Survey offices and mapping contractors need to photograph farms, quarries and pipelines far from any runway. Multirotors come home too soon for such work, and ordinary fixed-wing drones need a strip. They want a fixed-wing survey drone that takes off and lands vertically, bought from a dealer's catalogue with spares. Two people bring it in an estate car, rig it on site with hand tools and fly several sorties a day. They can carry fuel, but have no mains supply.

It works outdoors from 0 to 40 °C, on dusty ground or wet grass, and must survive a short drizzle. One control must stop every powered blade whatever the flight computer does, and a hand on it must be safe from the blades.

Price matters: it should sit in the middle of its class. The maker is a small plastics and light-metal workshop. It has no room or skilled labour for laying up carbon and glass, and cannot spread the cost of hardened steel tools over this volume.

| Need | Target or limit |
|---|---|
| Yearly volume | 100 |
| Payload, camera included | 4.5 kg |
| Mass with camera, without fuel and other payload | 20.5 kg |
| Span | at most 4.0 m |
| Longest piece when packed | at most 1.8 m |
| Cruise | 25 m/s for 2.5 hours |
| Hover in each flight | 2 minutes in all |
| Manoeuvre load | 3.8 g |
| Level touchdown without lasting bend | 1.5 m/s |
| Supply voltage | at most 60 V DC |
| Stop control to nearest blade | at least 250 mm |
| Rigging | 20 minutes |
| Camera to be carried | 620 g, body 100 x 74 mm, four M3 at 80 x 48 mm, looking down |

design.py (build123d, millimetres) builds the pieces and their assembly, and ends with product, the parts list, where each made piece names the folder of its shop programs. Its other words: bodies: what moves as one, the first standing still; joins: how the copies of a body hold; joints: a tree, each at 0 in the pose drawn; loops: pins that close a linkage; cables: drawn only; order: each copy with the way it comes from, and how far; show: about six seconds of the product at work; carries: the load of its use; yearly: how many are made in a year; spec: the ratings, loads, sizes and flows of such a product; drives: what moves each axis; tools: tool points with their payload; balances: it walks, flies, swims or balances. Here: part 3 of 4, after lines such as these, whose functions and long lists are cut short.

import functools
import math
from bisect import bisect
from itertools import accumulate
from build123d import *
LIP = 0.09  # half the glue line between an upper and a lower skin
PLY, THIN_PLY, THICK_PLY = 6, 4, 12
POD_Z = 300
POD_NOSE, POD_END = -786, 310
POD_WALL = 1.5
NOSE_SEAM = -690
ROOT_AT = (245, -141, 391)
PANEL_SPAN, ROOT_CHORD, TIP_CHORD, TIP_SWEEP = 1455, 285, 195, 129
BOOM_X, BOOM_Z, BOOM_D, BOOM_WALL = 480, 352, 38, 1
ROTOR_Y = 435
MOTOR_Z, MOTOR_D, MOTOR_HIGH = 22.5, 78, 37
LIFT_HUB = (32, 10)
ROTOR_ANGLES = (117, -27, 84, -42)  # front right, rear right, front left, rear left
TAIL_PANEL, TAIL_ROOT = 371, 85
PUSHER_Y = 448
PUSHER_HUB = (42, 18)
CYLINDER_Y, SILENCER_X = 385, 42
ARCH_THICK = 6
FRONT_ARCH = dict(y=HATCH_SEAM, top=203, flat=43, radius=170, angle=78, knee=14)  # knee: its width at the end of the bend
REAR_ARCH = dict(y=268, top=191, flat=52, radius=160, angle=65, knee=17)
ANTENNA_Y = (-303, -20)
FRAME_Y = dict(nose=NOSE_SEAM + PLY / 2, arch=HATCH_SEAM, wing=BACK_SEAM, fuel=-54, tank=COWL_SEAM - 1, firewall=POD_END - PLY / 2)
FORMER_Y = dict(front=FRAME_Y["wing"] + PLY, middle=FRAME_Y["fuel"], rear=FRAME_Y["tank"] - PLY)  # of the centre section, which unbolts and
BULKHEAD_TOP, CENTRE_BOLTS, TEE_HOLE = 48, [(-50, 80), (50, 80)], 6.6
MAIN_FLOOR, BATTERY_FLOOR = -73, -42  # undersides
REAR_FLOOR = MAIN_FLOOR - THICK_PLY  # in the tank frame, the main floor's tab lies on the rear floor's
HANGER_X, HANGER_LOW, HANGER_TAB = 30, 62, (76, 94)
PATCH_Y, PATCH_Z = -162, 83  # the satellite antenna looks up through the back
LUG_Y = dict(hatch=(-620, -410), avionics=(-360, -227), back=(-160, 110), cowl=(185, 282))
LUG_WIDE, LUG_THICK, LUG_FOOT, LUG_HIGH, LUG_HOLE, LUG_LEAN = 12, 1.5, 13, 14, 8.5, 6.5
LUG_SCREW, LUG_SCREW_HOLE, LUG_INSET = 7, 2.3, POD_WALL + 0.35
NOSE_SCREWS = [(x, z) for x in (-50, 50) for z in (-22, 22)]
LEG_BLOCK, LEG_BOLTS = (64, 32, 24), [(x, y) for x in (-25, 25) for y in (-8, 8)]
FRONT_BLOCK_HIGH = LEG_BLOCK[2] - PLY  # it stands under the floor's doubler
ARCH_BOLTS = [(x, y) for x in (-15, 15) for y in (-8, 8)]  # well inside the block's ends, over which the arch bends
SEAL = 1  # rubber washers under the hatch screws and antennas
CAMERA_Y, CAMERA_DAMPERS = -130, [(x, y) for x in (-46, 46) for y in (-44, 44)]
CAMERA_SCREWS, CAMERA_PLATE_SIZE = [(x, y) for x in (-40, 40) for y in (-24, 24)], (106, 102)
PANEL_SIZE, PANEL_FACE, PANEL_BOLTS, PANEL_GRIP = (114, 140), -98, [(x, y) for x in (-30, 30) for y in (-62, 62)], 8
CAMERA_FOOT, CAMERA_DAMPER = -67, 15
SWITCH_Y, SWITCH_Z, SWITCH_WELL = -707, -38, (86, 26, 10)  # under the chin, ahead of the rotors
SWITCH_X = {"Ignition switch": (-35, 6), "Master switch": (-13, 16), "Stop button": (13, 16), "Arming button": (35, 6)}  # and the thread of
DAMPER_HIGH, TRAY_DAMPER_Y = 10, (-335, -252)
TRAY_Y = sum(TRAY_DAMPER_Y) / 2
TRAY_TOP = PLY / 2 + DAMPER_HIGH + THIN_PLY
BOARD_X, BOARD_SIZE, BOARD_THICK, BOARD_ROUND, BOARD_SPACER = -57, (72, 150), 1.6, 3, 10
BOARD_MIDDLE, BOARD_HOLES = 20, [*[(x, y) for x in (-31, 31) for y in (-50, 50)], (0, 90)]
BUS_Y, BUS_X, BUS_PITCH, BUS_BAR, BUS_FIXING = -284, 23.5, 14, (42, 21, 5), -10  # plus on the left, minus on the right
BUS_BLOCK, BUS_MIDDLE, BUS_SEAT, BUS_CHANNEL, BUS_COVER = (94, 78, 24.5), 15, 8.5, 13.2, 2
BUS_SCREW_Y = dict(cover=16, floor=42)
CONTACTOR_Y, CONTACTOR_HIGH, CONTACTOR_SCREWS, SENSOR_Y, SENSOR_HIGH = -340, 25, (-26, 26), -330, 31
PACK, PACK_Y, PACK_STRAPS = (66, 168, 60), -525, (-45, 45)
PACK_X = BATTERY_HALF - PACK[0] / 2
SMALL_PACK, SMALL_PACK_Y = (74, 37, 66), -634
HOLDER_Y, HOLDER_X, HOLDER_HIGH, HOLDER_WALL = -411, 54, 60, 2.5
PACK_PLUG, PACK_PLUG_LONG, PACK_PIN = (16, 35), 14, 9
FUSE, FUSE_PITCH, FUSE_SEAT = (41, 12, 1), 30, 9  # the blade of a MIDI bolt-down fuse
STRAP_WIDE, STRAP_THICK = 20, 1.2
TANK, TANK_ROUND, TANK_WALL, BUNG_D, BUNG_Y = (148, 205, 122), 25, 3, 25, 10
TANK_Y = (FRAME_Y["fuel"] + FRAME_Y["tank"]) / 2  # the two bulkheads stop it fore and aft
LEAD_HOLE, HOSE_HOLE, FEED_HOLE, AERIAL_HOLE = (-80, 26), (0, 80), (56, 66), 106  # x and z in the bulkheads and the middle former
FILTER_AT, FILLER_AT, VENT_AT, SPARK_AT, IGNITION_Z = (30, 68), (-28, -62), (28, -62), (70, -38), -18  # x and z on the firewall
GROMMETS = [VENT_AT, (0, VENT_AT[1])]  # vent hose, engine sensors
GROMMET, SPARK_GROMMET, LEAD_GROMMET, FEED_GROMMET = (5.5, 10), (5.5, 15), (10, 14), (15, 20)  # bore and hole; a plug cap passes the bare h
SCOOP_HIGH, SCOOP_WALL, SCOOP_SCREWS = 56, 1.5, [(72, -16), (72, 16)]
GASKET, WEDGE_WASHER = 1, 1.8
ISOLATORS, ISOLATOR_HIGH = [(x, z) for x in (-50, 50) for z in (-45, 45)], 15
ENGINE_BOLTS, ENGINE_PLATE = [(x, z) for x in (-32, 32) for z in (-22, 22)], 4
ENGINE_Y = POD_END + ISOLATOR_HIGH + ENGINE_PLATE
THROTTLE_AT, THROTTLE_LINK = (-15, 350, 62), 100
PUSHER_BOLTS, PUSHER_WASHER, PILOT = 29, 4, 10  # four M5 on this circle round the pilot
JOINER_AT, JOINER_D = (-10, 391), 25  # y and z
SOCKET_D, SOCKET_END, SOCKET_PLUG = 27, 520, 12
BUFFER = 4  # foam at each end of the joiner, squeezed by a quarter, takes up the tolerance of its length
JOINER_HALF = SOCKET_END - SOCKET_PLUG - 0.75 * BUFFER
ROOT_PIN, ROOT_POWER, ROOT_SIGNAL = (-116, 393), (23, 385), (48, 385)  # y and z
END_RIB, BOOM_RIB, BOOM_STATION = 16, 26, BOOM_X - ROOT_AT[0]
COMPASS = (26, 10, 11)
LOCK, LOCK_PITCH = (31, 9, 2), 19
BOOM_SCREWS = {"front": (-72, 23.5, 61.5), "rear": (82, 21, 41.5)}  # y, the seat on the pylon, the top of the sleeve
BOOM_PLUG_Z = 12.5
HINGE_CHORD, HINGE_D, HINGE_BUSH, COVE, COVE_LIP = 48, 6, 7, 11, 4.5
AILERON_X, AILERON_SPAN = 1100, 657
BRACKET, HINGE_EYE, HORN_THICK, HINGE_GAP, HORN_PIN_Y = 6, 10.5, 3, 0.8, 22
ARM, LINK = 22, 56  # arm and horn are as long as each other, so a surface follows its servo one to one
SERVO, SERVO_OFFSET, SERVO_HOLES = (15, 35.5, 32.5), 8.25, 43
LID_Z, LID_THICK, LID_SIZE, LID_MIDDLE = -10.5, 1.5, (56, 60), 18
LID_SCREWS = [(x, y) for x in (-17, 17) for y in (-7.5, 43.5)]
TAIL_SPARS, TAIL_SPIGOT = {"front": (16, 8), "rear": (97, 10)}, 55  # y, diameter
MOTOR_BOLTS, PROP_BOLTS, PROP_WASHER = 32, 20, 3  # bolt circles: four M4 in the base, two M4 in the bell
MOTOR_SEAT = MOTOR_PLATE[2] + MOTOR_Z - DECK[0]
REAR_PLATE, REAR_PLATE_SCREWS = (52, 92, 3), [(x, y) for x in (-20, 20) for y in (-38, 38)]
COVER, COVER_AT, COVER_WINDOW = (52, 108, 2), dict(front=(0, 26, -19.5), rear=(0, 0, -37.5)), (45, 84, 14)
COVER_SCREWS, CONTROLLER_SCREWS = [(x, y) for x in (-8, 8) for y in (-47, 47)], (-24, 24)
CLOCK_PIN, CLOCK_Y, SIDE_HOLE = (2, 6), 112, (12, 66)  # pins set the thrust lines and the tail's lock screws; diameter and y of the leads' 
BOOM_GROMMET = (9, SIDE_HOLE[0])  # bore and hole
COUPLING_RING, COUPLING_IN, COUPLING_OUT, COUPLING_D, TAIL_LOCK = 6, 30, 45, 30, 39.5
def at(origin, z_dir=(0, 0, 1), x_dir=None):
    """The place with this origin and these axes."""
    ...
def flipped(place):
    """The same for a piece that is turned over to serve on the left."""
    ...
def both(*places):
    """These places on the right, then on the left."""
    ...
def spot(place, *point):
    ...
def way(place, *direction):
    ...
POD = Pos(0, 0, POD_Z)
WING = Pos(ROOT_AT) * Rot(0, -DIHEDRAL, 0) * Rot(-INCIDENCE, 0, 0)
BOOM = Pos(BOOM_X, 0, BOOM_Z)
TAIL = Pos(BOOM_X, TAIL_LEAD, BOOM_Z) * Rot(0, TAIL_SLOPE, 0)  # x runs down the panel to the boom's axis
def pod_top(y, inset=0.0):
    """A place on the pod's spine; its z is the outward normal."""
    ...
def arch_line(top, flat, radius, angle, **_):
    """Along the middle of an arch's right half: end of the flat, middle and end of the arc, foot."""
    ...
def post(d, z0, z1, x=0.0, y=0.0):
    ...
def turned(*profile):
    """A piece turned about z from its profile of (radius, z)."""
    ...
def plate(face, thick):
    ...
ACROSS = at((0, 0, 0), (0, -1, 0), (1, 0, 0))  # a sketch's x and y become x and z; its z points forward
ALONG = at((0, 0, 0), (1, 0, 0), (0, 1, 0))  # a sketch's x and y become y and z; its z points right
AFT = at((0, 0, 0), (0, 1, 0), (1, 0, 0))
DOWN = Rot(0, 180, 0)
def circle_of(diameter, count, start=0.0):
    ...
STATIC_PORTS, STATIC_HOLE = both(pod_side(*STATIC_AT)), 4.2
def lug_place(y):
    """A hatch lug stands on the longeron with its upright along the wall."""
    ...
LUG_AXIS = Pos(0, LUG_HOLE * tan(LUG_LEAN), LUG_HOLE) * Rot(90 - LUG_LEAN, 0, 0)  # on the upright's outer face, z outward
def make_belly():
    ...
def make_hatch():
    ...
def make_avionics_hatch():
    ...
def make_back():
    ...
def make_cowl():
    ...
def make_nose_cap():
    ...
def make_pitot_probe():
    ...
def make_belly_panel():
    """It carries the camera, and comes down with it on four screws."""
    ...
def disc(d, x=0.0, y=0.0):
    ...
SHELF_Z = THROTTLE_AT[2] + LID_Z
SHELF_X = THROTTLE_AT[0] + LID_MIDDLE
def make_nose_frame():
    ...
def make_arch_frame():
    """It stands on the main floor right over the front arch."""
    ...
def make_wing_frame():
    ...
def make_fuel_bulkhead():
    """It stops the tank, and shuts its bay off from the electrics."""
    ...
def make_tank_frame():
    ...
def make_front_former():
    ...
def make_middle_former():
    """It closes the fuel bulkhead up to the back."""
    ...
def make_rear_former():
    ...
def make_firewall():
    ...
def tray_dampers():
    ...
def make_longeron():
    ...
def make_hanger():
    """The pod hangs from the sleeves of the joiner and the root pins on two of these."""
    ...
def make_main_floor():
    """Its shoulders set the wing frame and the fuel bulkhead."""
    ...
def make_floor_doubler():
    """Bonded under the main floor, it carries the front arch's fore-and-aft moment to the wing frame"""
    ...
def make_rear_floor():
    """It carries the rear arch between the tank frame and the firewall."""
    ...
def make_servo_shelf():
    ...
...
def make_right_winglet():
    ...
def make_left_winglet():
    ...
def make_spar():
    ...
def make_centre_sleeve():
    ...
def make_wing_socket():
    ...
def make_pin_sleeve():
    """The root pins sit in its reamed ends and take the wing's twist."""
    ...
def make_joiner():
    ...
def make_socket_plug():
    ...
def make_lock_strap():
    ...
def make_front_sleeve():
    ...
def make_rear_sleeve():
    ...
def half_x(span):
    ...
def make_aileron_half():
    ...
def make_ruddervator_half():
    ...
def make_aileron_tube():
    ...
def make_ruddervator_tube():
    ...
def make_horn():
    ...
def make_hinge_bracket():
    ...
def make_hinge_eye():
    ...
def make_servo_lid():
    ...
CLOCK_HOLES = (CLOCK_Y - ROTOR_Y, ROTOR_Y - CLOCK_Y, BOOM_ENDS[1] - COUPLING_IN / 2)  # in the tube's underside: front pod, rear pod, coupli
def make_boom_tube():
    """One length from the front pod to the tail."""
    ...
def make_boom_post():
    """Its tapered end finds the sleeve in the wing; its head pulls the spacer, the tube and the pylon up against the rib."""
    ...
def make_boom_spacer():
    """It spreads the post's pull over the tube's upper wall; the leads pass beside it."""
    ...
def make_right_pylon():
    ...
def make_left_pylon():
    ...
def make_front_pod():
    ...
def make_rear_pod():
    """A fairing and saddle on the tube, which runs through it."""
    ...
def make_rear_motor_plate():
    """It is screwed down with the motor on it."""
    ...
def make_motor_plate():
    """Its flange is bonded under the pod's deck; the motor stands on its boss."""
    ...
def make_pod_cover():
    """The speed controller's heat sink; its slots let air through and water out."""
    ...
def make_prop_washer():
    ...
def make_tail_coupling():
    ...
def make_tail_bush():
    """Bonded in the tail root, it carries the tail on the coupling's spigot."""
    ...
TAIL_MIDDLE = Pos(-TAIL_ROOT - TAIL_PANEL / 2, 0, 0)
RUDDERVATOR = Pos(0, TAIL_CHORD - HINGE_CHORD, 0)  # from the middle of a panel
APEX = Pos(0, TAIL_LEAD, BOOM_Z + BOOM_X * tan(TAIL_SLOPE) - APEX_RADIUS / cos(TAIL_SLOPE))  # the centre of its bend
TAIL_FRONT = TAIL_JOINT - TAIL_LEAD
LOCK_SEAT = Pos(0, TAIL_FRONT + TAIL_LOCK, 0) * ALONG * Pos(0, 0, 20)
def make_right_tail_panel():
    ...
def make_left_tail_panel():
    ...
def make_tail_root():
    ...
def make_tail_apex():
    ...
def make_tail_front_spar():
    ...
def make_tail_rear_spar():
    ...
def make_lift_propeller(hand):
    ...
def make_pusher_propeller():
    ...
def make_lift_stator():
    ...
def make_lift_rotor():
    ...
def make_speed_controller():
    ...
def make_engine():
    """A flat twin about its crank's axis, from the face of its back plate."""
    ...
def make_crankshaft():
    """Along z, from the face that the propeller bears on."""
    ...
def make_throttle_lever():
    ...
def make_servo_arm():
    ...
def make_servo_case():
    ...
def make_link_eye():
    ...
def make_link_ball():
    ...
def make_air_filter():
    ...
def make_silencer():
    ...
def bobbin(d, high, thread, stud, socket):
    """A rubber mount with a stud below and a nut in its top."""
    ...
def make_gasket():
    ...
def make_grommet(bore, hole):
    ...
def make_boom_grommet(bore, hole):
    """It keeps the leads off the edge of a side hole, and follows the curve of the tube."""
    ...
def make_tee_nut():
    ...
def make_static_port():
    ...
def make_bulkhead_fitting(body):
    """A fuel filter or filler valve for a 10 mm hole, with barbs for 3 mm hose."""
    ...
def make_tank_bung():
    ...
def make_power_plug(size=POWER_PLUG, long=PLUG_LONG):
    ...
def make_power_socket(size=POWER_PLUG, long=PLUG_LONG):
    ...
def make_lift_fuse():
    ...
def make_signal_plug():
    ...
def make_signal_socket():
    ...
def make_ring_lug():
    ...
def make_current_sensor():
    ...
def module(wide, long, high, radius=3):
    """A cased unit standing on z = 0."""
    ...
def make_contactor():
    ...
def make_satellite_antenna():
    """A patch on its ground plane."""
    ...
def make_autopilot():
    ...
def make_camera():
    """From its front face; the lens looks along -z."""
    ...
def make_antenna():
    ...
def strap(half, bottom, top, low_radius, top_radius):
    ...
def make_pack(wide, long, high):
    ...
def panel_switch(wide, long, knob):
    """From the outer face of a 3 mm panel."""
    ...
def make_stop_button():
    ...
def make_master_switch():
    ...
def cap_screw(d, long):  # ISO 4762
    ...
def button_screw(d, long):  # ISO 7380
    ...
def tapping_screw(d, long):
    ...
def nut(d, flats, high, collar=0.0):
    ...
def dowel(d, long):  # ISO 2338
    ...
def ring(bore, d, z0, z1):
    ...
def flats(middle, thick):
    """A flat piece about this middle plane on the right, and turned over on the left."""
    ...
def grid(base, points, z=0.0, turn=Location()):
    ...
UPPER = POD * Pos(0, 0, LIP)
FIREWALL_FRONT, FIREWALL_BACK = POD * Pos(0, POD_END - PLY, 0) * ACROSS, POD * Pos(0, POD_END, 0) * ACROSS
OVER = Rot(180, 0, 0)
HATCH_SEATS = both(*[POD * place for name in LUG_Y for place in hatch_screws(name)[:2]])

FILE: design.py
LUGS = [POD * lug_place(y) for ys in LUG_Y.values() for y in ys]
LEGS = [Pos(0, a["y"], a["top"]) for a in (FRONT_ARCH, REAR_ARCH)]
BACKING_PLATES = [leg * Pos(0, 0, stack) for leg, stack in zip(LEGS, (FRONT_BLOCK_HIGH + 2 * PLY, LEG_BLOCK[2] + THICK_PLY))]
PANEL = POD * Pos(0, CAMERA_Y, PANEL_FACE)
SWITCHES = {name: POD * Pos(x, SWITCH_Y, SWITCH_Z) * DOWN for name, (x, _) in SWITCH_X.items()}
FLOOR, BATTERY_BAY = POD * Pos(0, 0, MAIN_FLOOR + PLY), POD * Pos(0, 0, BATTERY_FLOOR + PLY)
CAMERA_PLATE = POD * Pos(0, CAMERA_Y, CAMERA_FOOT + CAMERA_DAMPER)
FRAMES = {name: POD * Pos(0, y + PLY / 2, 0) * ACROSS for name, y in (FRAME_Y | FORMER_Y).items()}  # each from its rear face
CENTRE_HEADS = grid(FRAMES["wing"], CENTRE_BOLTS, PLY) + grid(FRAMES["tank"], CENTRE_BOLTS, 0, OVER)
TRAY = POD * Pos(0, TRAY_Y, TRAY_TOP)
BOARD = TRAY * Pos(BOARD_X, -BOARD_MIDDLE, BOARD_SPACER)
AUTOPILOT, RADIO, RECEIVER = TRAY * Pos(6, 0, 0), TRAY * Pos(62, -30, 0), TRAY * Pos(62, 29, 0)
BUS, CONTACTOR, SENSOR = FLOOR * Pos(0, BUS_Y, 0), FLOOR * Pos(-BUS_X, CONTACTOR_Y, 0), FLOOR * Pos(BUS_X, SENSOR_Y, 0)
BARS = grid(BUS, [(-BUS_X, 0), (BUS_X, 0)], BUS_SEAT)  # plus, minus
MAIN_LUGS = [bar * Pos(0, 0, BUS_BAR[2]) * Rot(0, 0, 180) for bar in BARS]
PLUS_LUGS, MINUS_LUGS = grid(BUS, [(x, FUSE_PITCH) for x in BRANCH_X[::-1]], BAR_TOP + FUSE[2]), grid(BUS, [(-x, 0) for x in BRANCH_X], BAR_TOP)  # right wing, left wing
TERMINALS = MAIN_LUGS + PLUS_LUGS + MINUS_LUGS
HOLDER = BATTERY_BAY * Pos(0, HOLDER_Y, 0)
PACK_JOINTS = [HOLDER * place for place in HOLDER_SOCKETS]
FUSE_LUGS = [HOLDER * Pos(x, y, FUSE_SEAT + FUSE[2]) * Rot(0, 0, math.copysign(90, -x)) for x, y in FUSE_BOLTS]
TANK_MIDDLE = FLOOR * Pos(0, TANK_Y, TANK[2] / 2)
BUNG = TANK_MIDDLE * Pos(0, BUNG_Y, TANK[2] / 2)
PICKUP_Y = 58  # behind the bung
ENGINE = POD * Pos(0, ENGINE_Y, 0)
CRANK = at((0, PUSHER_Y, POD_Z), (0, 1, 0), (0, 0, 1))
SILENCERS = both(ENGINE * Pos(SILENCER_X, CYLINDER_Y - ENGINE_Y, 28 + GASKET))
SILENCER_SEATS = [p * Pos(0, y, 4) for p in SILENCERS for y in (-23, 23)]
LOCKS = [WING * seat for seat in LOCK_SEATS]
NACELLES = both(boom_axis(-ROTOR_Y), boom_axis(ROTOR_Y) * Rot(0, 0, 180))
ROTOR_NAMES, ROTOR_HANDS = ["front right rotor", "rear right rotor", "front left rotor", "rear left rotor"], (-1, 1, 1, -1)
ROTORS = [Pos(spot(place, 0, 0, MOTOR_Z)) * Rot(0, 0, angle) for place, angle in zip(NACELLES, ROTOR_ANGLES)]
HUBS = [place * Pos(0, 0, MOTOR_HIGH) for place in ROTORS]
COVERS = [place * Pos(cover) for place, cover in zip(NACELLES, 2 * [*COVER_AT.values()])]
FRONT_PLATES, REAR_PLATES = [p * Pos(0, 0, MOTOR_Z - MOTOR_SEAT) for p in NACELLES[::2]], [p * Pos(0, 0, MOTOR_Z - REAR_PLATE[2]) for p in NACELLES[1::2]]
COUPLING = at(spot(TAIL, 0, TAIL_FRONT, 0), (0, 1, 0), way(TAIL, 0, 0, 1))
POWER_JOINTS = both(root_axis(*ROOT_POWER), boom_axis(ROOT_POWER[0], BOOM_PLUG_Z))
SIGNAL_JOINTS = both(root_axis(*ROOT_SIGNAL), boom_axis(ROOT_SIGNAL[0], BOOM_PLUG_Z), COUPLING * Pos(0, 0, COUPLING_OUT) * DOWN)

# Five links: right aileron, right ruddervator, the same on the left, throttle
LINK_NAMES = ["right aileron", "right ruddervator", "left aileron", "left ruddervator", "throttle"]
LINK_RANGES = [20, 25, 20, 25, 37.5]
HINGES = [WING * AILERON, TAIL * TAIL_MIDDLE * RUDDERVATOR, POD * Pos(THROTTLE_AT)]
SERVOS = [WING * AILERON_LINE * Pos(0, -LINK, 0), HINGES[1] * Pos(0, -LINK, 0), HINGES[2] * Pos(0, -THROTTLE_LINK, 0)]
ARMS = [hinge * Pos((hinge.inverse() * servo).position) for hinge, servo in zip(HINGES, SERVOS)]
SPANS = (AILERON_SPAN, TAIL_PANEL)
BRACKETS = both(*[hinge * Pos(side * bracket_x(span), 0, 0) for hinge, span in zip(HINGES, SPANS) for side in (1, -1)])
HINGE_EYES = both(*[HINGES[0] * Pos(side * half_x(AILERON_SPAN), 0, 0) for side in (1, -1)])
CASE_AXIS, ARM_AXIS = at((0, 0, 0), (-1, 0, 0), (0, 0, 1)), at((0, 0, 0), (-1, 0, 0), (0, -1, 0))
BALL_X = -HORN_THICK / 2 - 3.5
EYES = [servo * Pos((servo.inverse() * arm * Pos(BALL_X, 0, -ARM)).position) * CASE_AXIS for servo, arm in zip(SERVOS, ARMS)]
LINK_ENDS = [[eye, eye * Pos(0, long, 0) * Rot(0, 0, 180)] for eye, long in zip(EYES, (LINK, LINK, THROTTLE_LINK))]


def links(each):
    """each(k) gives the places for the aileron (0), the ruddervator (1) and the throttle (2)."""
    return both(*each(0), *each(1)) + each(2)


PLACES = {
    "Belly": [POD * Pos(0, 0, -LIP)], "Hatch": [UPPER], "Avionics hatch": [UPPER], "Back": [UPPER], "Cowl": [UPPER], "Nose cap": [POD],
    "Nose screw": grid(POD * Pos(0, NOSE_SEAM + PLY, 0) * AFT, NOSE_SCREWS),
    "Pitot probe": [POD * Pos(0, POD_NOSE + 0.5, 0) * AFT], "Airspeed sensor": [POD * Pos(0, NOSE_SEAM, 21) * ACROSS],
    "Static port": [POD * Pos(0, 0, -LIP) * place for place in STATIC_PORTS],
    **{name: [place] for name, place in zip(("Nose frame", "Arch frame", "Wing frame", "Fuel bulkhead", "Tank frame", "Firewall", "Front former", "Middle former", "Rear former"), FRAMES.values())},
    "Tee nut": grid(FLOOR * Pos(0, CAMERA_Y, 0), PANEL_BOLTS) + [p * Pos(0, 0, -2 * PLY) * OVER for p in CENTRE_HEADS],
    "Centre washer": CENTRE_HEADS, "Centre screw": [p * Pos(0, 0, 1) for p in CENTRE_HEADS],
    "Longeron": flats(POD, PLY), "Hanger": flats(POD * Pos(HANGER_X, 0, 0) * ALONG, PLY),
    "Main floor": [POD * Pos(0, 0, MAIN_FLOOR)], "Floor doubler": [POD * Pos(0, 0, MAIN_FLOOR - PLY)], "Rear floor": [POD * Pos(0, 0, REAR_FLOOR)], "Battery floor": [POD * Pos(0, 0, BATTERY_FLOOR)],
    "Servo shelf": [POD * Pos(SHELF_X, 0, SHELF_Z)], "Avionics tray": [POD * Pos(0, 0, TRAY_TOP - THIN_PLY)],
    "Hatch lug": both(*LUGS), "Lug screw": both(*[p * Pos(0, LUG_SCREW, LUG_THICK) for p in LUGS]),
    "Clinch nut": both(*[p * LUG_AXIS * Pos(0, 0, -LUG_THICK) * DOWN for p in LUGS]),
    "Hatch washer": HATCH_SEATS, "Hatch screw": [p * Pos(0, 0, 0.85 * SEAL) for p in HATCH_SEATS],
    "Front leg block": LEGS[:1], "Leg block": LEGS[1:], "Backing plate": BACKING_PLATES,
    "Block screw": grid(BACKING_PLATES[0], LEG_BOLTS, 2), "Rear block screw": grid(BACKING_PLATES[1], LEG_BOLTS, 2),
    "Arch screw": [p for leg in LEGS for p in grid(leg, ARCH_BOLTS, -ARCH_THICK, DOWN)],
    "Front arch": [Pos(0, FRONT_ARCH["y"], 0)], "Rear arch": [Pos(0, REAR_ARCH["y"], 0)],
    "Foot": [p for a in (FRONT_ARCH, REAR_ARCH) for p in both(Pos(arch_line(**a)[3][0], a["y"], arch_line(**a)[3][1]) * Rot(0, a["angle"] - 90, 0))],
    "Belly panel": [PANEL], "Window glass": [PANEL * Pos(0, 0, 3)], "Panel screw": grid(POD * Pos(0, CAMERA_Y, MAIN_FLOOR - PANEL_GRIP), PANEL_BOLTS, 0, DOWN),
    **{name: [place] for name, place in SWITCHES.items()}, "Switch nut": [SWITCHES["Ignition switch"], SWITCHES["Arming button"]],
    "Panel nut": [SWITCHES[name] * Pos(0, 0, -3) * DOWN for name in ("Master switch", "Stop button")],
    "Damper": grid(POD, tray_dampers(), PLY / 2), "Damper nut": grid(POD, tray_dampers(), -PLY / 2, DOWN),
    "Camera damper": grid(CAMERA_PLATE, CAMERA_DAMPERS, -CAMERA_DAMPER), "Damper insert": grid(CAMERA_PLATE, CAMERA_DAMPERS, -CAMERA_DAMPER),
    "Camera plate": [CAMERA_PLATE], "Camera": [CAMERA_PLATE * Pos(0, 0, 2.5)], "Camera screw": grid(CAMERA_PLATE, CAMERA_SCREWS, 0, DOWN),
    "Camera plate screw": grid(CAMERA_PLATE, CAMERA_DAMPERS, 2.5), "Tray screw": grid(POD, tray_dampers(), TRAY_TOP),
    "Power board": [BOARD], "Board spacer": grid(BOARD, BOARD_HOLES, -BOARD_SPACER), "Board screw": grid(BOARD, BOARD_HOLES, BOARD_THICK),
    "Spacer screw": grid(BOARD, BOARD_HOLES, -BOARD_SPACER - THIN_PLY, DOWN),
    "Autopilot": [AUTOPILOT], "Telemetry radio": [RADIO], "Satellite receiver": [RECEIVER], "Satellite antenna": [POD * Pos(0, PATCH_Y, PATCH_Z)], "Compass": both(WING * COMPASS_SEAT),
    "Antenna seal": [UPPER * pod_top(y) * Pos(0, 0, z) for y in ANTENNA_Y for z in (0, -POD_WALL - SEAL)], "Antenna": [UPPER * pod_top(y) * Pos(0, 0, 0.85 * SEAL) for y in ANTENNA_Y],
    "Antenna nut": [UPPER * pod_top(y) * Pos(0, 0, -POD_WALL - 0.85 * SEAL) * DOWN for y in ANTENNA_Y],
    "Bus block": [BUS], "Bus bar": BARS, "Bar screw": [bar * Pos(x, BUS_FIXING, BUS_BAR[2]) for bar in BARS for x in BUS_TERMINALS[::2]],
    "Bus block screw": both(BUS * Pos(BUS_X, BUS_SCREW_Y["floor"], 4)), "Bus cover": [BUS * Pos(0, 0, BUS_BLOCK[2])], "Bus cover screw": both(BUS * Pos(BUS_X, BUS_SCREW_Y["cover"], BUS_BLOCK[2] + BUS_COVER)),
    "Branch fuse": grid(BUS, [(x, FUSE_PITCH / 2) for x in BRANCH_X], BAR_TOP, Rot(0, 0, 90)), "Ring lug": TERMINALS + FUSE_LUGS,
    "Terminal screw": [p * Pos(0, 0, 1.5) for p in TERMINALS + FUSE_LUGS] + grid(BUS, [(x, 0) for x in BRANCH_X], BAR_TOP + FUSE[2]),
    "Contactor": [CONTACTOR], "Contactor screw": [CONTACTOR * Pos(x, 0, 2) for x in CONTACTOR_SCREWS], "Current sensor": [SENSOR], "Plug holder": [HOLDER],
    "Pack plug": PACK_JOINTS, "Pack socket": PACK_JOINTS, "Lift fuse": [HOLDER * Pos(0, -PACK_PIN, FUSE_SEAT)],
    "Fuse insert": grid(HOLDER, FUSE_BOLTS, FUSE_SEAT) + grid(BUS, [(x, FUSE_PITCH) for x in BRANCH_X], BAR_TOP),
    "Lift pack": both(BATTERY_BAY * Pos(PACK_X, PACK_Y, 0)), "Avionics pack": [BATTERY_BAY * Pos(0, SMALL_PACK_Y, 0)],
    "Pack strap": both(*[POD * Pos(PACK_X, PACK_Y + y + STRAP_WIDE / 2, 0) * ACROSS for y in PACK_STRAPS]), "Small strap": [POD * Pos(-STRAP_WIDE / 2, SMALL_PACK_Y, 0) * ALONG],
    "Tank": [TANK_MIDDLE], "Tank bung": [BUNG], "Tank strap": [POD * Pos(0, TANK_Y + y + STRAP_WIDE / 2, 0) * ACROSS for y in (-50, 50)],
    "Fuel pickup": [FLOOR * Pos(0, TANK_Y + BUNG_Y + PICKUP_Y, TANK_WALL + 6) * ACROSS],
    "Fuel filter": grid(FIREWALL_BACK, [FILTER_AT], 0, OVER), "Filler valve": grid(FIREWALL_BACK, [FILLER_AT], 0, OVER),

    "Grommet": [*grid(FIREWALL_BACK, GROMMETS), FRAMES["middle"] * Pos(0, AERIAL_HOLE)], "Spark grommet": both(FIREWALL_BACK * Pos(SPARK_AT)),
    "Lead grommet": [FRAMES[name] * Pos(LEAD_HOLE) for name in ("fuel", "tank")], "Feed grommet": [*both(FRAMES["middle"] * Pos(FEED_HOLE)), FRAMES["tank"] * Pos(HOSE_HOLE)],
    "Bulkhead nut": grid(FIREWALL_FRONT, [FILTER_AT, FILLER_AT]), "Ignition module": [FIREWALL_FRONT * Pos(0, IGNITION_Z, 0)],
    "Air scoop": [POD * Pos(0, POD_END, 0) * turn for turn in (Location(), DOWN)], "Scoop screw": both(*grid(FIREWALL_FRONT, SCOOP_SCREWS)),
    "Isolator": grid(FIREWALL_BACK, ISOLATORS, 0, OVER), "Isolator washer": grid(FIREWALL_FRONT, ISOLATORS), "Isolator nut": grid(FIREWALL_FRONT, ISOLATORS, 1),
    "Isolator screw": grid(ENGINE * ACROSS, ISOLATORS, 0, OVER), "Engine plate": [ENGINE * ACROSS], "Engine screw": grid(ENGINE * ACROSS, ENGINE_BOLTS, ENGINE_PLATE),
    "Engine": [ENGINE], "Crankshaft": [CRANK], "Throttle lever": [HINGES[2] * ARM_AXIS], "Air filter": [POD * Pos(0, THROTTLE_AT[1], 74)],
    "Silencer": SILENCERS, "Exhaust gasket": [p * Pos(0, 0, -GASKET) for p in SILENCERS], "Wedge washer": SILENCER_SEATS, "Silencer screw": [p * Pos(0, 0, WEDGE_WASHER) for p in SILENCER_SEATS],
    "Pusher propeller": [CRANK * Pos(0, 0, PUSHER_HUB[1]) * OVER], "Pusher washer": [CRANK * Pos(0, 0, PUSHER_HUB[1])],
    "Pusher screw": grid(CRANK, circle_of(PUSHER_BOLTS, 4, 45), PUSHER_HUB[1] + PUSHER_WASHER),
    **{f"{hand} {name}": [place] for name, right in {
        "stub": WING, "upper skin": WING * Pos(0, 0, LIP), "lower skin": WING * Pos(0, 0, -LIP), "root rib": WING, "boom rib": WING, "tip rib": WING,
        "inner core": WING, "outer core": WING, "nose liner": WING * LINER,
        "servo bay": WING, "winglet": WING * TIP, "pylon": BOOM, "tail panel": TAIL * TAIL_MIDDLE}.items() for hand, place in zip(("Right", "Left"), both(right))},
    "Centre sleeve": [root_axis(*JOINER_AT) * Pos(0, 0, 1)], "Pin sleeve": [root_axis(*ROOT_PIN) * Pos(0, 0, 1)], "Joiner": [root_axis(*JOINER_AT) * Pos(0, 0, ROOT_AT[0] - JOINER_HALF)],
    "Spar": both(WING * SPAR), "Wing socket": both(root_axis(*JOINER_AT) * Pos(0, 0, ROOT_AT[0] - SOCKET_END)),
    "Socket plug": both(root_axis(*JOINER_AT) * Pos(0, 0, ROOT_AT[0] - SOCKET_END) * DOWN),
    "Joiner buffer": both(root_axis(*JOINER_AT) * Pos(0, 0, ROOT_AT[0] - SOCKET_END + SOCKET_PLUG)),
    "Rear spar": both(HINGES[0] * Pos(0, -COVE, 0) * ACROSS), "Root pin": both(root_axis(*ROOT_PIN) * Pos(0, 0, -15)),
    "Winglet pin": both(*[WING * TIP * place * Pos(0, 0, -13.5) for place in winglet_pins()]), "Lock strap": both(*LOCKS),
    "Lock insert": both(*[lock * Pos(x, 0, 0) for lock in LOCKS for x in (-LOCK_PITCH / 2, LOCK_PITCH / 2)]),
    "Lock screw": both(*[lock * Pos(x, 0, LOCK[2]) for lock in LOCKS for x in (-LOCK_PITCH / 2, LOCK_PITCH / 2)]),
    **{f"{end.title()} sleeve": both(boom_axis(y)) for end, (y, *_) in BOOM_SCREWS.items()},
    **{f"{end.title()} boom screw": both(boom_axis(y, top)) for end, (y, _, top) in BOOM_SCREWS.items()},
    "Power plug": POWER_JOINTS, "Power socket": POWER_JOINTS, "Signal plug": SIGNAL_JOINTS, "Signal socket": SIGNAL_JOINTS,
    "Boom tube": both(BOOM), **{name: both(*[boom_axis(y) for y, *_ in BOOM_SCREWS.values()]) for name in ("Boom post", "Boom spacer")}, "Front pod": NACELLES[::2], "Rear pod": NACELLES[1::2],
    "Boom grommet": both(*[boom_axis(ROTOR_Y - SIDE_HOLE[1]) * Rot(0, 0, turn) for turn in (0, 180)]),
    "Clocking pin": both(*[boom_axis(y, z) * DOWN for y, z in zip(CLOCK_HOLES, (-15, -15, CLOCK_PIN[1] - BOOM_D / 2))]),
    "Motor plate": FRONT_PLATES, "Motor screw": [q for p in FRONT_PLATES for q in grid(p, circle_of(MOTOR_BOLTS, 4, 45), 0, DOWN)],
    "Rear motor plate": REAR_PLATES, "Rear motor screw": [q for p in REAR_PLATES for q in grid(p, circle_of(MOTOR_BOLTS, 4, 45), 0, DOWN)],
    "Plate insert": [q for p in REAR_PLATES for q in grid(p, REAR_PLATE_SCREWS)], "Plate screw": [q for p in REAR_PLATES for q in grid(p, REAR_PLATE_SCREWS, REAR_PLATE[2])],
    "Lift stator": [p * Pos(0, 0, MOTOR_Z) for p in NACELLES], "Lift rotor": ROTORS, "CW propeller": HUBS[::3], "CCW propeller": HUBS[1:3],
    "Prop washer": [p * Pos(0, 0, LIFT_HUB[1]) for p in HUBS], "Prop screw": [q for p in HUBS for q in grid(p, circle_of(PROP_BOLTS, 2, 90), LIFT_HUB[1] + PROP_WASHER)],
    "Pod cover": COVERS, "Cover screw": [q for p in COVERS for q in grid(p, COVER_SCREWS, 0, DOWN)], "Speed controller": [p * Pos(0, 0, COVER[2]) for p in COVERS],
    "Controller screw": [p * Pos(0, y, 0) * DOWN for p in COVERS for y in CONTROLLER_SCREWS],
    "Tail coupling": both(COUPLING), "Tail bush": both(COUPLING), "Tail screw": both(TAIL * LOCK_SEAT),
    "Tail root": [TAIL, flipped(TAIL)], "Tail apex": [APEX],
    **{f"Tail {end} spar": both(TAIL * Pos(-TAIL_ROOT - TAIL_PANEL - TAIL_SPIGOT, y, 0) * ALONG) for end, (y, _) in TAIL_SPARS.items()},
    **{f"{name} half": both(*[hinge * Pos(side * half_x(span), 0, 0) for side in (1, -1)]) for name, hinge, span in zip(("Aileron", "Ruddervator"), HINGES, SPANS)},
    **{f"{name} tube": both(hinge * Pos(1 - span / 2, 0, 0) * ALONG) for name, hinge, span in zip(("Aileron", "Ruddervator"), HINGES, SPANS)},
    "Horn": [flats(hinge * ALONG, HORN_THICK)[side] for side in (0, 1) for hinge in HINGES[:2]],
    "Horn pin": both(*[hinge * Pos(-6, HORN_PIN_Y, 0) * ALONG for hinge in HINGES[:2]]),
    "Hinge bracket": BRACKETS, "Hinge eye": HINGE_EYES, "Hinge bush": [p * ALONG for p in BRACKETS + HINGE_EYES],
    "Servo case": links(lambda k: [SERVOS[k] * CASE_AXIS]), "Servo arm": links(lambda k: [ARMS[k] * ARM_AXIS]), "Servo lid": links(lambda k: [SERVOS[k] * LID]),
    "Servo screw": links(lambda k: [SERVOS[k] * CASE_AXIS * Pos(0, side * SERVO_HOLES / 2 - SERVO_OFFSET, -11.5) for side in (1, -1)]),
    "Lid screw": links(lambda k: grid(SERVOS[k] * LID, LID_SCREWS, -LID_THICK, DOWN)),
    "Link eye": links(lambda k: LINK_ENDS[k]), "Link ball": links(lambda k: LINK_ENDS[k]), "Link screw": links(lambda k: [p * Pos(0, 0, 3.5) for p in LINK_ENDS[k]]),
    "Rod nut": links(lambda k: [p * Pos(0, 17, 0) * AFT for p in LINK_ENDS[k]]), "Pushrod": both(*[eye * Pos(0, 8, 0) * ACROSS for eye in EYES[:2]]), "Throttle rod": [EYES[2] * Pos(0, 8, 0) * ACROSS],
}


def placed(name, piece):
    return [place * piece for place in PLACES[name]]


if __name__ == "__main__":
    assembly = Compound(children=[
        *placed("Belly", make_belly()),  # Belly
        *placed("Hatch", make_hatch()),  # Hatch
        *placed("Avionics hatch", make_avionics_hatch()),  # Avionics hatch
        *placed("Back", make_back()),  # Back
        *placed("Cowl", make_cowl()),  # Cowl
        *placed("Nose cap", make_nose_cap()),  # Nose cap
        *placed("Nose screw", tapping_screw(2.9, 13)),  # Nose screw
        *placed("Pitot probe", make_pitot_probe()),  # Pitot probe
        *placed("Airspeed sensor", module(20, 16, 10)),  # Airspeed sensor
        *placed("Static port", make_static_port()),  # Static port
        *placed("Nose frame", make_nose_frame()),  # Nose frame
        *placed("Arch frame", make_arch_frame()),  # Arch frame
        *placed("Wing frame", make_wing_frame()),  # Wing frame
        *placed("Fuel bulkhead", make_fuel_bulkhead()),  # Fuel bulkhead
        *placed("Tank frame", make_tank_frame()),  # Tank frame
        *placed("Firewall", make_firewall()),  # Firewall
        *placed("Longeron", make_longeron()),  # Longeron
        *placed("Hanger", make_hanger()),  # Hanger
        *placed("Front former", make_front_former()),  # Front former
        *placed("Middle former", make_middle_former()),  # Middle former
        *placed("Rear former", make_rear_former()),  # Rear former
        *placed("Tee nut", make_tee_nut()),  # Tee nut
        *placed("Centre washer", ring(5.3, 10, 0, 1)),  # Centre washer
        *placed("Centre screw", cap_screw(5, 16)),  # Centre screw
        *placed("Main floor", make_main_floor()),  # Main floor
        *placed("Floor doubler", make_floor_doubler()),  # Floor doubler
        *placed("Rear floor", make_rear_floor()),  # Rear floor
        *placed("Battery floor", make_battery_floor()),  # Battery floor
        *placed("Servo shelf", make_servo_shelf()),  # Servo shelf
        *placed("Avionics tray", make_avionics_tray()),  # Avionics tray
        *placed("Hatch lug", make_hatch_lug()),  # Hatch lug
        *placed("Lug screw", tapping_screw(2.2, 6.5)),  # Lug screw
        *placed("Clinch nut", turned((1.5, -0.9), (2.1, -0.9), (2.1, 0), (3.15, 0), (3.15, 1.5), (1.5, 1.5))),  # Clinch nut
        *placed("Hatch washer", ring(3, 6, 0, SEAL)),  # Hatch washer
        *placed("Hatch screw", button_screw(3, 8)),  # Hatch screw
        *placed("Front leg block", make_front_leg_block()),  # Front leg block
        *placed("Leg block", make_leg_block()),  # Leg block
        *placed("Backing plate", make_backing_plate()),  # Backing plate
        *placed("Block screw", cap_screw(5, 25)),  # Block screw
        *placed("Rear block screw", cap_screw(5, 25)),  # Rear block screw
        *placed("Arch screw", button_screw(5, 16)),  # Arch screw
        *placed("Front arch", make_front_arch()),  # Front arch
        *placed("Rear arch", make_rear_arch()),  # Rear arch
        *placed("Foot", make_foot()),  # Foot
        *placed("Belly panel", make_belly_panel()),  # Belly panel
        *placed("Window glass", plate(disc(64), 2)),  # Window glass
        *placed("Panel screw", button_screw(5, 16)),  # Panel screw
        *placed("Ignition switch", panel_switch(13, 8, Solid.make_cone(1.3, 1.6, 10, Plane.XY.offset(5)))),  # Ignition switch
        *placed("Arming button", panel_switch(9.5, 9.5, post(4, 5, 9))),  # Arming button
        *placed("Switch nut", nut(6, 10, 3)),  # Switch nut
        *placed("Master switch", make_master_switch()),  # Master switch
        *placed("Stop button", make_stop_button()),  # Stop button
        *placed("Panel nut", nut(16, 19, 3)),  # Panel nut
        *placed("Damper", bobbin(10, DAMPER_HIGH, 3, 11, 5)),  # Damper
        *placed("Damper nut", nut(3, 5.5, 2.4, 1.6)),  # Damper nut
        *placed("Camera damper", bobbin(15, CAMERA_DAMPER, 3, 6, 5)),  # Camera damper
        *placed("Damper insert", ring(3, 4, -6, 0)),  # Damper insert
        *placed("Camera plate", make_camera_plate()),  # Camera plate
        *placed("Camera", make_camera()),  # Camera
        *placed("Camera screw", button_screw(3, 8)),  # Camera screw
        *placed("Camera plate screw", button_screw(3, 6)),  # Camera plate screw
        *placed("Tray screw", button_screw(3, 8)),  # Tray screw
        *placed("Power board", make_power_board()),  # Power board
        *placed("Board spacer", nut(3, 5.5, BOARD_SPACER)),  # Board spacer
        *placed("Board screw", button_screw(3, 6)),  # Board screw
        *placed("Spacer screw", button_screw(3, 8)),  # Spacer screw
        *placed("Autopilot", make_autopilot()),  # Autopilot
        *placed("Telemetry radio", module(40, 56, 14)),  # Telemetry radio
        *placed("Satellite receiver", module(40, 50, 12)),  # Satellite receiver
        *placed("Satellite antenna", make_satellite_antenna()),  # Satellite antenna
        *placed("Compass", module(*COMPASS, 1.5)),  # Compass
        *placed("Antenna seal", ring(6, 12, 0, SEAL)),  # Antenna seal
        *placed("Antenna", make_antenna()),  # Antenna
        *placed("Antenna nut", nut(6, 10, 3)),  # Antenna nut
        *placed("Bus block", make_bus_block()),  # Bus block
        *placed("Bus bar", make_bus_bar()),  # Bus bar
        *placed("Bar screw", tapping_screw(2.9, 13)),  # Bar screw
        *placed("Bus block screw", tapping_screw(2.9, 13)),  # Bus block screw
        *placed("Bus cover", make_bus_cover()),  # Bus cover
        *placed("Bus cover screw", tapping_screw(2.9, 9.5)),  # Bus cover screw
        *placed("Branch fuse", make_lift_fuse()),  # Branch fuse
        *placed("Ring lug", make_ring_lug()),  # Ring lug
        *placed("Terminal screw", cap_screw(5, 8)),  # Terminal screw
        *placed("Contactor", make_contactor()),  # Contactor
        *placed("Contactor screw", tapping_screw(2.9, 9.5)),  # Contactor screw
        *placed("Current sensor", make_current_sensor()),  # Current sensor
        *placed("Plug holder", make_plug_holder()),  # Plug holder
        *placed("Pack plug", make_power_plug(PACK_PLUG, PACK_PLUG_LONG)),  # Pack plug
        *placed("Pack socket", make_power_socket(PACK_PLUG, PACK_PLUG_LONG)),  # Pack socket
        *placed("Lift fuse", make_lift_fuse()),  # Lift fuse
        *placed("Fuse insert", ring(5, 6, -7, 0)),  # Fuse insert
        *placed("Lift pack", make_pack(*PACK)),  # Lift pack
        *placed("Avionics pack", make_pack(*SMALL_PACK)),  # Avionics pack
        *placed("Pack strap", strap(PACK[0] / 2 + 0.1, BATTERY_FLOOR - 0.05, BATTERY_FLOOR + PLY + PACK[2], 0.3, 3)),  # Pack strap
        *placed("Small strap", strap(SMALL_PACK[1] / 2, BATTERY_FLOOR, BATTERY_FLOOR + PLY + SMALL_PACK[2], 1, 3)),  # Small strap
        *placed("Tank", make_tank()),  # Tank
        *placed("Tank bung", make_tank_bung()),  # Tank bung
        *placed("Tank strap", strap(TANK[0] / 2 + 0.1, MAIN_FLOOR - 0.05, MAIN_FLOOR + PLY + TANK[2], 0.3, TANK_ROUND)),  # Tank strap
        *placed("Fuel pickup", turned((1, 0), (6, 0), (6, 15), (1.8, 16), (1.8, 22), (1, 22))),  # Fuel pickup
        *placed("Fuel filter", make_bulkhead_fitting(12)),  # Fuel filter
        *placed("Filler valve", make_bulkhead_fitting(5)),  # Filler valve
        *placed("Grommet", make_grommet(*GROMMET)),  # Grommet
        *placed("Spark grommet", make_grommet(*SPARK_GROMMET)),  # Spark grommet
        *placed("Lead grommet", make_grommet(*LEAD_GROMMET)),  # Lead grommet
        *placed("Feed grommet", make_grommet(*FEED_GROMMET)),  # Feed grommet
        *placed("Boom grommet", make_boom_grommet(*BOOM_GROMMET)),  # Boom grommet
        *placed("Bulkhead nut", nut(10, 16, 5)),  # Bulkhead nut
        *placed("Ignition module", module(60, 40, 22)),  # Ignition module
        *placed("Air scoop", make_air_scoop()),  # Air scoop
        *placed("Scoop screw", tapping_screw(2.9, 13)),  # Scoop screw
        *placed("Isolator", bobbin(20, ISOLATOR_HIGH, 5, 15, 7)),  # Isolator
        *placed("Isolator washer", ring(5.3, 10, 0, 1)),  # Isolator washer
        *placed("Isolator nut", nut(5, 8, 4.7, 1.5)),  # Isolator nut
        *placed("Isolator screw", cap_screw(5, 10)),  # Isolator screw
        *placed("Engine plate", make_engine_plate()),  # Engine plate
        *placed("Engine screw", cap_screw(5, 12)),  # Engine screw
        *placed("Engine", make_engine()),  # Engine
        *placed("Crankshaft", make_crankshaft()),  # Crankshaft
        *placed("Throttle lever", make_throttle_lever()),  # Throttle lever
        *placed("Air filter", make_air_filter()),  # Air filter
        *placed("Silencer", make_silencer()),  # Silencer
        *placed("Exhaust gasket", make_gasket()),  # Exhaust gasket
        *placed("Wedge washer", ring(4.4, 7.6, 0, WEDGE_WASHER)),  # Wedge washer
        *placed("Silencer screw", cap_screw(4, 16)),  # Silencer screw
        *placed("Pusher propeller", make_pusher_propeller()),  # Pusher propeller
        *placed("Pusher washer", make_pusher_washer()),  # Pusher washer
        *placed("Pusher screw", cap_screw(5, 35)),  # Pusher screw
        *placed("Right stub", make_right_stub()),  # Right stub
        *placed("Left stub", make_left_stub()),  # Left stub
        *placed("Right upper skin", make_right_upper_skin()),  # Right upper skin
        *placed("Left upper skin", make_left_upper_skin()),  # Left upper skin
        *placed("Right lower skin", make_right_lower_skin()),  # Right lower skin
        *placed("Left lower skin", make_left_lower_skin()),  # Left lower skin
        *placed("Right root rib", make_right_root_rib()),  # Right root rib
        *placed("Left root rib", make_left_root_rib()),  # Left root rib
        *placed("Right boom rib", make_right_boom_rib()),  # Right boom rib
        *placed("Left boom rib", make_left_boom_rib()),  # Left boom rib
        *placed("Right tip rib", make_right_tip_rib()),  # Right tip rib
        *placed("Left tip rib", make_left_tip_rib()),  # Left tip rib
        *placed("Right inner core", make_right_inner_core()),  # Right inner core
        *placed("Left inner core", make_left_inner_core()),  # Left inner core
        *placed("Right outer core", make_right_outer_core()),  # Right outer core
        *placed("Left outer core", make_left_outer_core()),  # Left outer core
        *placed("Right nose liner", make_right_nose_liner()),  # Right nose liner
        *placed("Left nose liner", make_left_nose_liner()),  # Left nose liner
        *placed("Right servo bay", make_right_servo_bay()),  # Right servo bay
        *placed("Left servo bay", make_left_servo_bay()),  # Left servo bay
        *placed("Right winglet", make_right_winglet()),  # Right winglet
        *placed("Left winglet", make_left_winglet()),  # Left winglet
        *placed("Right pylon", make_right_pylon()),  # Right pylon
        *placed("Left pylon", make_left_pylon()),  # Left pylon
        *placed("Right tail panel", make_right_tail_panel()),  # Right tail panel
        *placed("Left tail panel", make_left_tail_panel()),  # Left tail panel
        *placed("Centre sleeve", make_centre_sleeve()),  # Centre sleeve
        *placed("Pin sleeve", make_pin_sleeve()),  # Pin sleeve
        *placed("Joiner", make_joiner()),  # Joiner
        *placed("Spar", make_spar()),  # Spar
        *placed("Wing socket", make_wing_socket()),  # Wing socket
        *placed("Socket plug", make_socket_plug()),  # Socket plug
        *placed("Joiner buffer", ring(8, JOINER_D - 1, 0, BUFFER)),  # Joiner buffer
        *placed("Rear spar", make_rear_spar()),  # Rear spar
        *placed("Root pin", dowel(8, 35)),  # Root pin
        *placed("Winglet pin", dowel(6, 28)),  # Winglet pin
        *placed("Lock strap", make_lock_strap()),  # Lock strap
        *placed("Lock insert", ring(4, 5, -6, 0)),  # Lock insert
        *placed("Lock screw", button_screw(4, 8)),  # Lock screw
        *placed("Front sleeve", make_front_sleeve()),  # Front sleeve
        *placed("Rear sleeve", make_rear_sleeve()),  # Rear sleeve
        *placed("Front boom screw", button_screw(6, 40)),  # Front boom screw
        *placed("Rear boom screw", button_screw(6, 20)),  # Rear boom screw
        *placed("Power plug", make_power_plug()),  # Power plug
        *placed("Power socket", make_power_socket()),  # Power socket
        *placed("Signal plug", make_signal_plug()),  # Signal plug
        *placed("Signal socket", make_signal_socket()),  # Signal socket
        *placed("Boom tube", make_boom_tube()),  # Boom tube
        *placed("Boom post", make_boom_post()),  # Boom post
        *placed("Boom spacer", make_boom_spacer()),  # Boom spacer
        *placed("Front pod", make_front_pod()),  # Front pod
        *placed("Rear pod", make_rear_pod()),  # Rear pod
        *placed("Clocking pin", dowel(*CLOCK_PIN)),  # Clocking pin
        *placed("Motor plate", make_motor_plate()),  # Motor plate
        *placed("Motor screw", cap_screw(4, 14)),  # Motor screw
        *placed("Rear motor plate", make_rear_motor_plate()),  # Rear motor plate
        *placed("Rear motor screw", button_screw(4, 10)),  # Rear motor screw
        *placed("Plate insert", ring(4, 5, -6, 0)),  # Plate insert
        *placed("Plate screw", button_screw(4, 8)),  # Plate screw
        *placed("Lift stator", make_lift_stator()),  # Lift stator
        *placed("Lift rotor", make_lift_rotor()),  # Lift rotor
        *placed("CW propeller", make_lift_propeller(-1)),  # CW propeller
        *placed("CCW propeller", make_lift_propeller(1)),  # CCW propeller
        *placed("Prop washer", make_prop_washer()),  # Prop washer
        *placed("Prop screw", button_screw(4, 20)),  # Prop screw
        *placed("Pod cover", make_pod_cover()),  # Pod cover
        *placed("Cover screw", tapping_screw(2.9, 9.5)),  # Cover screw
        *placed("Speed controller", make_speed_controller()),  # Speed controller
        *placed("Controller screw", button_screw(3, 6)),  # Controller screw
        *placed("Tail coupling", make_tail_coupling()),  # Tail coupling
        *placed("Tail bush", make_tail_bush()),  # Tail bush
        *placed("Tail screw", button_screw(4, 12)),  # Tail screw
        *placed("Tail root", make_tail_root()),  # Tail root
        *placed("Tail apex", make_tail_apex()),  # Tail apex
        *placed("Tail front spar", make_tail_front_spar()),  # Tail front spar
        *placed("Tail rear spar", make_tail_rear_spar()),  # Tail rear spar
        *placed("Aileron half", make_aileron_half()),  # Aileron half
        *placed("Ruddervator half", make_ruddervator_half()),  # Ruddervator half
        *placed("Aileron tube", make_aileron_tube()),  # Aileron tube
        *placed("Ruddervator tube", make_ruddervator_tube()),  # Ruddervator tube
        *placed("Horn", make_horn()),  # Horn
        *placed("Horn pin", dowel(3, 12)),  # Horn pin
        *placed("Hinge bracket", make_hinge_bracket()),  # Hinge bracket
        *placed("Hinge eye", make_hinge_eye()),  # Hinge eye
        *placed("Hinge bush", ring(HINGE_D + 0.05, HINGE_BUSH, -BRACKET / 2, BRACKET / 2)),  # Hinge bush
        *placed("Servo case", make_servo_case()),  # Servo case
        *placed("Servo arm", make_servo_arm()),  # Servo arm
        *placed("Servo lid", make_servo_lid()),  # Servo lid
        *placed("Servo screw", tapping_screw(2.2, 6.5)),  # Servo screw
        *placed("Lid screw", tapping_screw(2.2, 6.5)),  # Lid screw
        *placed("Link eye", make_link_eye()),  # Link eye
        *placed("Link ball", make_link_ball()),  # Link ball
        *placed("Link screw", cap_screw(3, 10)),  # Link screw
        *placed("Rod nut", nut(3, 5.5, 1.5)),  # Rod nut
        *placed("Pushrod", plate(disc(3), 16 - LINK)),  # Pushrod
        *placed("Throttle rod", plate(disc(3), 16 - THROTTLE_LINK)),  # Throttle rod
    ])


# ---------------------------------------------------------------- the product

def copy(name, *numbers):
    """The names of these copies; of all, if no number is given."""
    return [f"{name}-{n}" for n in numbers or range(1, len(PLACES[name]) + 1)]


def share(name, k, count):
    """The k-th run of count copies."""
    return copy(name, *range(k * count + 1, (k + 1) * count + 1))


def xyz(vector):
    return [round(v, 5) for v in vector]


def put(copies, direction=None, travel=30):
    step = {"put": [copies] if isinstance(copies, str) else copies}
    return step if direction is None else {**step, "from": xyz(Vector(direction)), "travel": travel}


def place_of(name):
    piece, _, number = name.rpartition("-")
    return PLACES[piece][int(number) - 1]


def drive_in(copies, travel=25):
    """Screws, nuts and the like, each along its own axis."""
    steps = {}
    for name in copies:
        steps.setdefault(tuple(xyz(way(place_of(name), 0, 0, 1))), []).append(name)
    return [put(names, direction, travel) for direction, names in steps.items()]


def aside(name, steps, direction=None, travel=60, path=None):
    """A group that is built aside and then put in."""
    return [{"group": name, "steps": steps}, {"put": [f"@{name}"], "path": path} if path else put(f"@{name}", direction, travel)]


def tied(copies):
    return [{"put": [name], "in_place": "tied"} for name in copies]


UP, BELOW, FORE, BACK = (0, 0, 1), (0, 0, -1), (0, -1, 0), (0, 1, 0)
HANDS = ("Right", "Left")


def sided(side, vector):
    x, y, z = vector
    return Vector(-x if side else x, y, z)


def servo_steps(n):
    """Link n's servo on its lid, and the lid into its seat."""
    lid = PLACES["Servo lid"][n]
    on_lid = [put(f"Servo lid-{n + 1}"), put([f"Servo case-{n + 1}", f"Servo arm-{n + 1}"], way(lid, 0, 0, 1), 40), *drive_in(share("Servo screw", n, 2))]
    return [*aside(f"{LINK_NAMES[n]} servo", on_lid, way(lid, 0, 0, -1), 40), *drive_in(share("Lid screw", n, 4))]


def link_steps(n):
    rod, (a, b) = "Throttle rod-1" if n == 4 else f"Pushrod-{n + 1}", ([f"Link eye-{k}", f"Link ball-{k}"] for k in (2 * n + 1, 2 * n + 2))
    eye = PLACES["Link eye"][2 * n]
    steps = [put(a), put(rod, way(eye, 0, 1, 0), 15), put(share("Rod nut", n, 2), way(eye, 0, 1, 0), THROTTLE_LINK), put(b, way(eye, 0, 1, 0), 15)]
    path = [xyz(way(eye, 0, 0, 0.5)), xyz(way(eye, 0, 220, 0) if n == 4 else way(PLACES["Servo lid"][n], 0, 0, -40))]
    return [*aside(f"{LINK_NAMES[n]} link", steps, path=path), *drive_in(share("Link screw", n, 2))]


def bushed(name, bush):
    """A hinge bracket or eye with its bush, as a group."""
    return {"group": f"bearing {bush}", "steps": [put(name), *drive_in([f"Hinge bush-{bush}"], 10)]}


def surface_steps(n):
    side, kind = divmod(n, 2)
    name, out, span = ("Aileron", "Ruddervator")[kind], sided(side, way(HINGES[kind], 1, 0, 0)), SPANS[kind]
    halves, brackets, eyes = share(f"{name} half", side, 2), [bushed(f"Hinge bracket-{k}", k) for k in (2 * n + 1, 2 * n + 2)], []
    if name == "Aileron":  # each half slides on with its eye lying in the notch
        eyes = [bushed(f"Hinge eye-{k}", len(BRACKETS) + k) for k in (2 * side + 1, 2 * side + 2)]
        halves = [[half, f"@{eye['group']}"] for half, eye in zip(halves, eyes)]
    steps = [put(f"{name} tube-{side + 1}"), put(f"Horn-{n + 1}", out, span / 2 + 10), put(f"Horn pin-{n + 1}", out, span / 2 + 20), *eyes, *brackets,
             put(halves[0], out, span / 2 + 10), put(halves[1], -out, span / 2 + 10), *[put(f"@{bracket['group']}", sense * out, 20) for bracket, sense in zip(brackets, (1, -1))]]
    return [*aside(LINK_NAMES[n], steps, sided(side, way(HINGES[kind], 0, 1, 0)), 70), *servo_steps(n), *link_steps(n)]


def panel_steps(side):
    hand, n = HANDS[side], side + 1
    out, up, inward = sided(side, way(WING * SPAR, 0, 0, 1)), sided(side, way(WING, 0, 0, 1)), sided(side, (-1, 0, 0))
    root, boom = [f"{2 * side + 1}", f"{3 * side + 1}"], [f"{2 * side + 2}", f"{3 * side + 2}"]
    plugs, sockets = ([[f"Power {half}-{a}", f"Signal {half}-{b}"] for a, b in (root, boom)] for half in ("plug", "socket"))
    return [put(f"Spar-{n}"), put(f"{hand} root rib-1", -out), put(f"{hand} boom rib-1", out, PANEL_SPAN - BOOM_STATION + 30), put(f"{hand} tip rib-1", out, 40), *drive_in([f"Compass-{n}"]),
            *aside(f"{hand} socket", [put(f"Socket plug-{n}"), put(f"Joiner buffer-{n}", inward), put(f"Wing socket-{n}", inward)], inward, 340),
            put([f"Root pin-{n}", *plugs[0]], inward), put(sockets[1], BELOW), *drive_in(copy("Lock insert", *[6 * side + k for k in (2, 3, 6)])),
            put([f"{hand} inner core-1", f"{hand} outer core-1"], sided(side, way(WING * SPAR, 1, 0, 0)), 60), put(f"{hand} nose liner-1", sided(side, way(WING * LINER, 0, 0, 1))),
            put(f"Rear spar-{n}", sided(side, way(HINGES[0], 0, 1, 0)), 80),
            *aside(f"{hand} lower half", [put(f"{hand} lower skin-1"), put(f"{hand} servo bay-1", up)], -up), put(f"{hand} upper skin-1", up, 60),
            put([f"Front sleeve-{n}", f"Rear sleeve-{n}"], UP, 60), *surface_steps(2 * side), put(sockets[0], inward), put(plugs[1], BELOW)]


def controller_steps(k):
    n = k + 1
    cover = [put(f"Pod cover-{n}"), put(f"Speed controller-{n}", UP), *drive_in(share("Controller screw", k, 2))]
    return [*aside(f"controller {n}", cover, BELOW, 30), *drive_in(share("Cover screw", k, 4))]


def through_cover(name):
    """Up through the rear pod's open cover, and along the tube into its side hole."""
    out = way(place_of(name), 1, 0, 0)
    return {"put": [name], "path": [xyz(out * 3.5), [0, SIDE_HOLE[1], 0], [0, 0, -19], xyz(out * -2), [0, 0, -40]]}


def boom_steps(side):
    hand, n, front, rear = HANDS[side], side + 1, 2 * side + 1, 2 * side + 2
    front_pod = [put(f"Front pod-{n}"), {"put": [f"Motor plate-{n}"], "path": [[0, 0, -8], [0, COVER_AT["front"][1], 0], [0, 0, -50]]},
                 put([f"Lift stator-{front}", f"Lift rotor-{front}"], UP), *drive_in(share("Motor screw", side, 4), 55)]
    rear_motor = [put(f"Rear motor plate-{n}"), put([f"Lift stator-{rear}", f"Lift rotor-{rear}"], UP), *drive_in(share("Rear motor screw", side, 4))]
    return [put(f"Boom tube-{n}"), put(f"Boom spacer-{rear}", FORE, 460), put(f"Boom spacer-{front}", FORE, 310), put(share("Boom post", side, 2), BELOW, 70), put(f"{hand} pylon-1", UP, 40),
            *aside(f"{hand} front pod", front_pod, FORE), *aside(f"{hand} rear pod", [put(f"Rear pod-{n}"), *drive_in(share("Plate insert", side, 4))], BACK, 550),
            *aside(f"{hand} coupling", [put(f"Tail coupling-{n}"), put(f"Signal socket-{3 * side + 3}", BACK)], BACK), put(share("Clocking pin", side, 3), BELOW, 15),
            *map(through_cover, share("Boom grommet", side, 2)),
            *aside(f"{hand} rear motor", rear_motor, UP, 30), *drive_in(share("Plate screw", side, 4)), *controller_steps(front - 1), *controller_steps(rear - 1), put(f"Signal plug-{3 * side + 3}", BACK)]


def tail_steps(side):
    hand, n, out = HANDS[side], side + 1, sided(side, way(TAIL, 1, 0, 0))
    return [put([f"Tail front spar-{n}", f"Tail rear spar-{n}"], out, 70), put(f"{hand} tail panel-1", out, 440),
            *aside(f"{hand} tail root", [put(f"Tail root-{n}"), put(f"Tail bush-{n}", FORE, 60)], out, 70), *surface_steps(2 * side + 1)]

def side_steps(side):
    hand, n, out = HANDS[side], side + 1, sided(side, (1, 0, 0))
    span = sided(side, way(WING, 1, 0, 0))
    winglet = [put(f"{hand} winglet-1"), put(share("Winglet pin", side, 2), -span), *drive_in(copy("Lock insert", 6 * side + 4))]
    return [*aside(f"{hand} panel", panel_steps(side), out, 320), *aside(f"{hand} tip", winglet, span, 30), *drive_in(share("Lock strap", side, 3)), *drive_in(share("Lock screw", side, 6)),
            *aside(f"{hand} boom", boom_steps(side), BELOW, 80), *drive_in([f"Front boom screw-{n}", f"Rear boom screw-{n}"], 65)]


def leg_steps(k):
    return [put(("Front leg block-1", "Leg block-1")[k], BELOW), put(f"Backing plate-{k + 1}", UP), *drive_in(copy(("Block screw", "Rear block screw")[k]))]


def arch_steps(k):
    name = ("Front arch", "Rear arch")[k]
    feet = [put(foot, way(place_of(foot), 0, 0, -1)) for foot in share("Foot", k, 2)]
    return [*aside(name, [put(f"{name}-1"), *feet], BELOW, 30), *drive_in(share("Arch screw", k, 4))]


def longeron_steps(side):
    count = len(LUGS)
    lugs = [step for n in range(count * side + 1, count * (side + 1) + 1) for step in aside(f"lug {n}", [put(f"Hatch lug-{n}"), *drive_in([f"Clinch nut-{n}"], 15)], UP, 20)]
    steps = [put(f"Longeron-{side + 1}"), *lugs, *drive_in(share("Lug screw", side, count)), put(share("Damper", side, 2), UP), *drive_in(share("Damper nut", side, 2))]
    return aside(f"{HANDS[side]} longeron", steps, sided(side, (1, 0, 0)), 70)


def stub_steps(side):
    steps = [put(f"{HANDS[side]} stub-1"), *drive_in(copy("Lock insert", 6 * side + 1, 6 * side + 5))]
    return aside(f"{HANDS[side]} wing root", steps, sided(side, (1, 0, 0)), 200)


def through_nose(name, lift):
    """Into the nose cap through its open back."""
    return {"put": [name], "path": [[0, 0, lift], [-place_of(name).position.X, 0, 0], [0, 50, 0]]}


def with_antenna(shell, n):
    return [put(f"{shell}-1"), *drive_in([f"Antenna seal-{2 * n - 1}"]), *drive_in([f"Antenna-{n}"]), put(f"Antenna seal-{2 * n}", BELOW, 15), *drive_in([f"Antenna nut-{n}"])]


PROPELLERS = ["CW propeller-1", "CCW propeller-1", "CCW propeller-2", "CW propeller-2"]
BUS_STEPS = [put("Bus block-1"), put(copy("Fuse insert", 3, 4) + copy("Bus bar"), UP), *drive_in(copy("Bar screw")), put(copy("Branch fuse"), UP), put(share("Ring lug", 0, 6), UP),
             *drive_in(copy("Terminal screw", 1, 2, 3, 4, 5, 6, 9, 10))]
NOSE_STEPS = [put("Nose cap-1"), put("Pitot probe-1", FORE, 40), through_nose("Ignition switch-1", 28), through_nose("Arming button-1", 28), *drive_in(copy("Switch nut")),
              put(["Master switch-1", "Stop button-1"], BELOW, 40), *[through_nose(name, 28) for name in copy("Panel nut")]]
# The centre section is bonded on the bench, open from below; its two sleeves line the wing roots up.
CENTRE_STEPS = [put("Middle former-1"), put(["Grommet-3", *copy("Feed grommet", 1, 2)], BACK), put(copy("Hanger"), UP, 70), put("Front former-1", FORE), put("Rear former-1", BACK),
                *drive_in(copy("Tee nut", 5, 6, 7, 8), 10), {"put": ["Satellite antenna-1"], "path": [[0, 0, 1], [100, 0, 0]]}, *aside("back", with_antenna("Back", 2), UP, 140),
                put(["Centre sleeve-1", "Pin sleeve-1"], (1, 0, 0), 510), *stub_steps(0), *stub_steps(1)]
CAMERA_STEPS = [put("Belly panel-1"), put(["Window glass-1", *copy("Damper insert")], UP), put(copy("Camera damper"), UP),
                *aside("camera", [put("Camera plate-1"), put("Camera-1", UP, 50), *drive_in(copy("Camera screw"))], UP), *drive_in(copy("Camera plate screw"))]
ORDER = [
    put("Main floor-1"), put("Fuel bulkhead-1", FORE, 380), put("Wing frame-1", FORE, 230), *drive_in(copy("Tee nut", 1, 2, 3, 4)), put("Floor doubler-1", BELOW), *leg_steps(0),
    put("Arch frame-1", UP, 70), put("Tank frame-1", BACK), put([*copy("Lead grommet"), "Feed grommet-3"], BACK),
    *aside("rear floor", [put("Rear floor-1"), *leg_steps(1)], BACK), *aside("shelf", [put("Servo shelf-1"), *servo_steps(4)], BACK, 170),
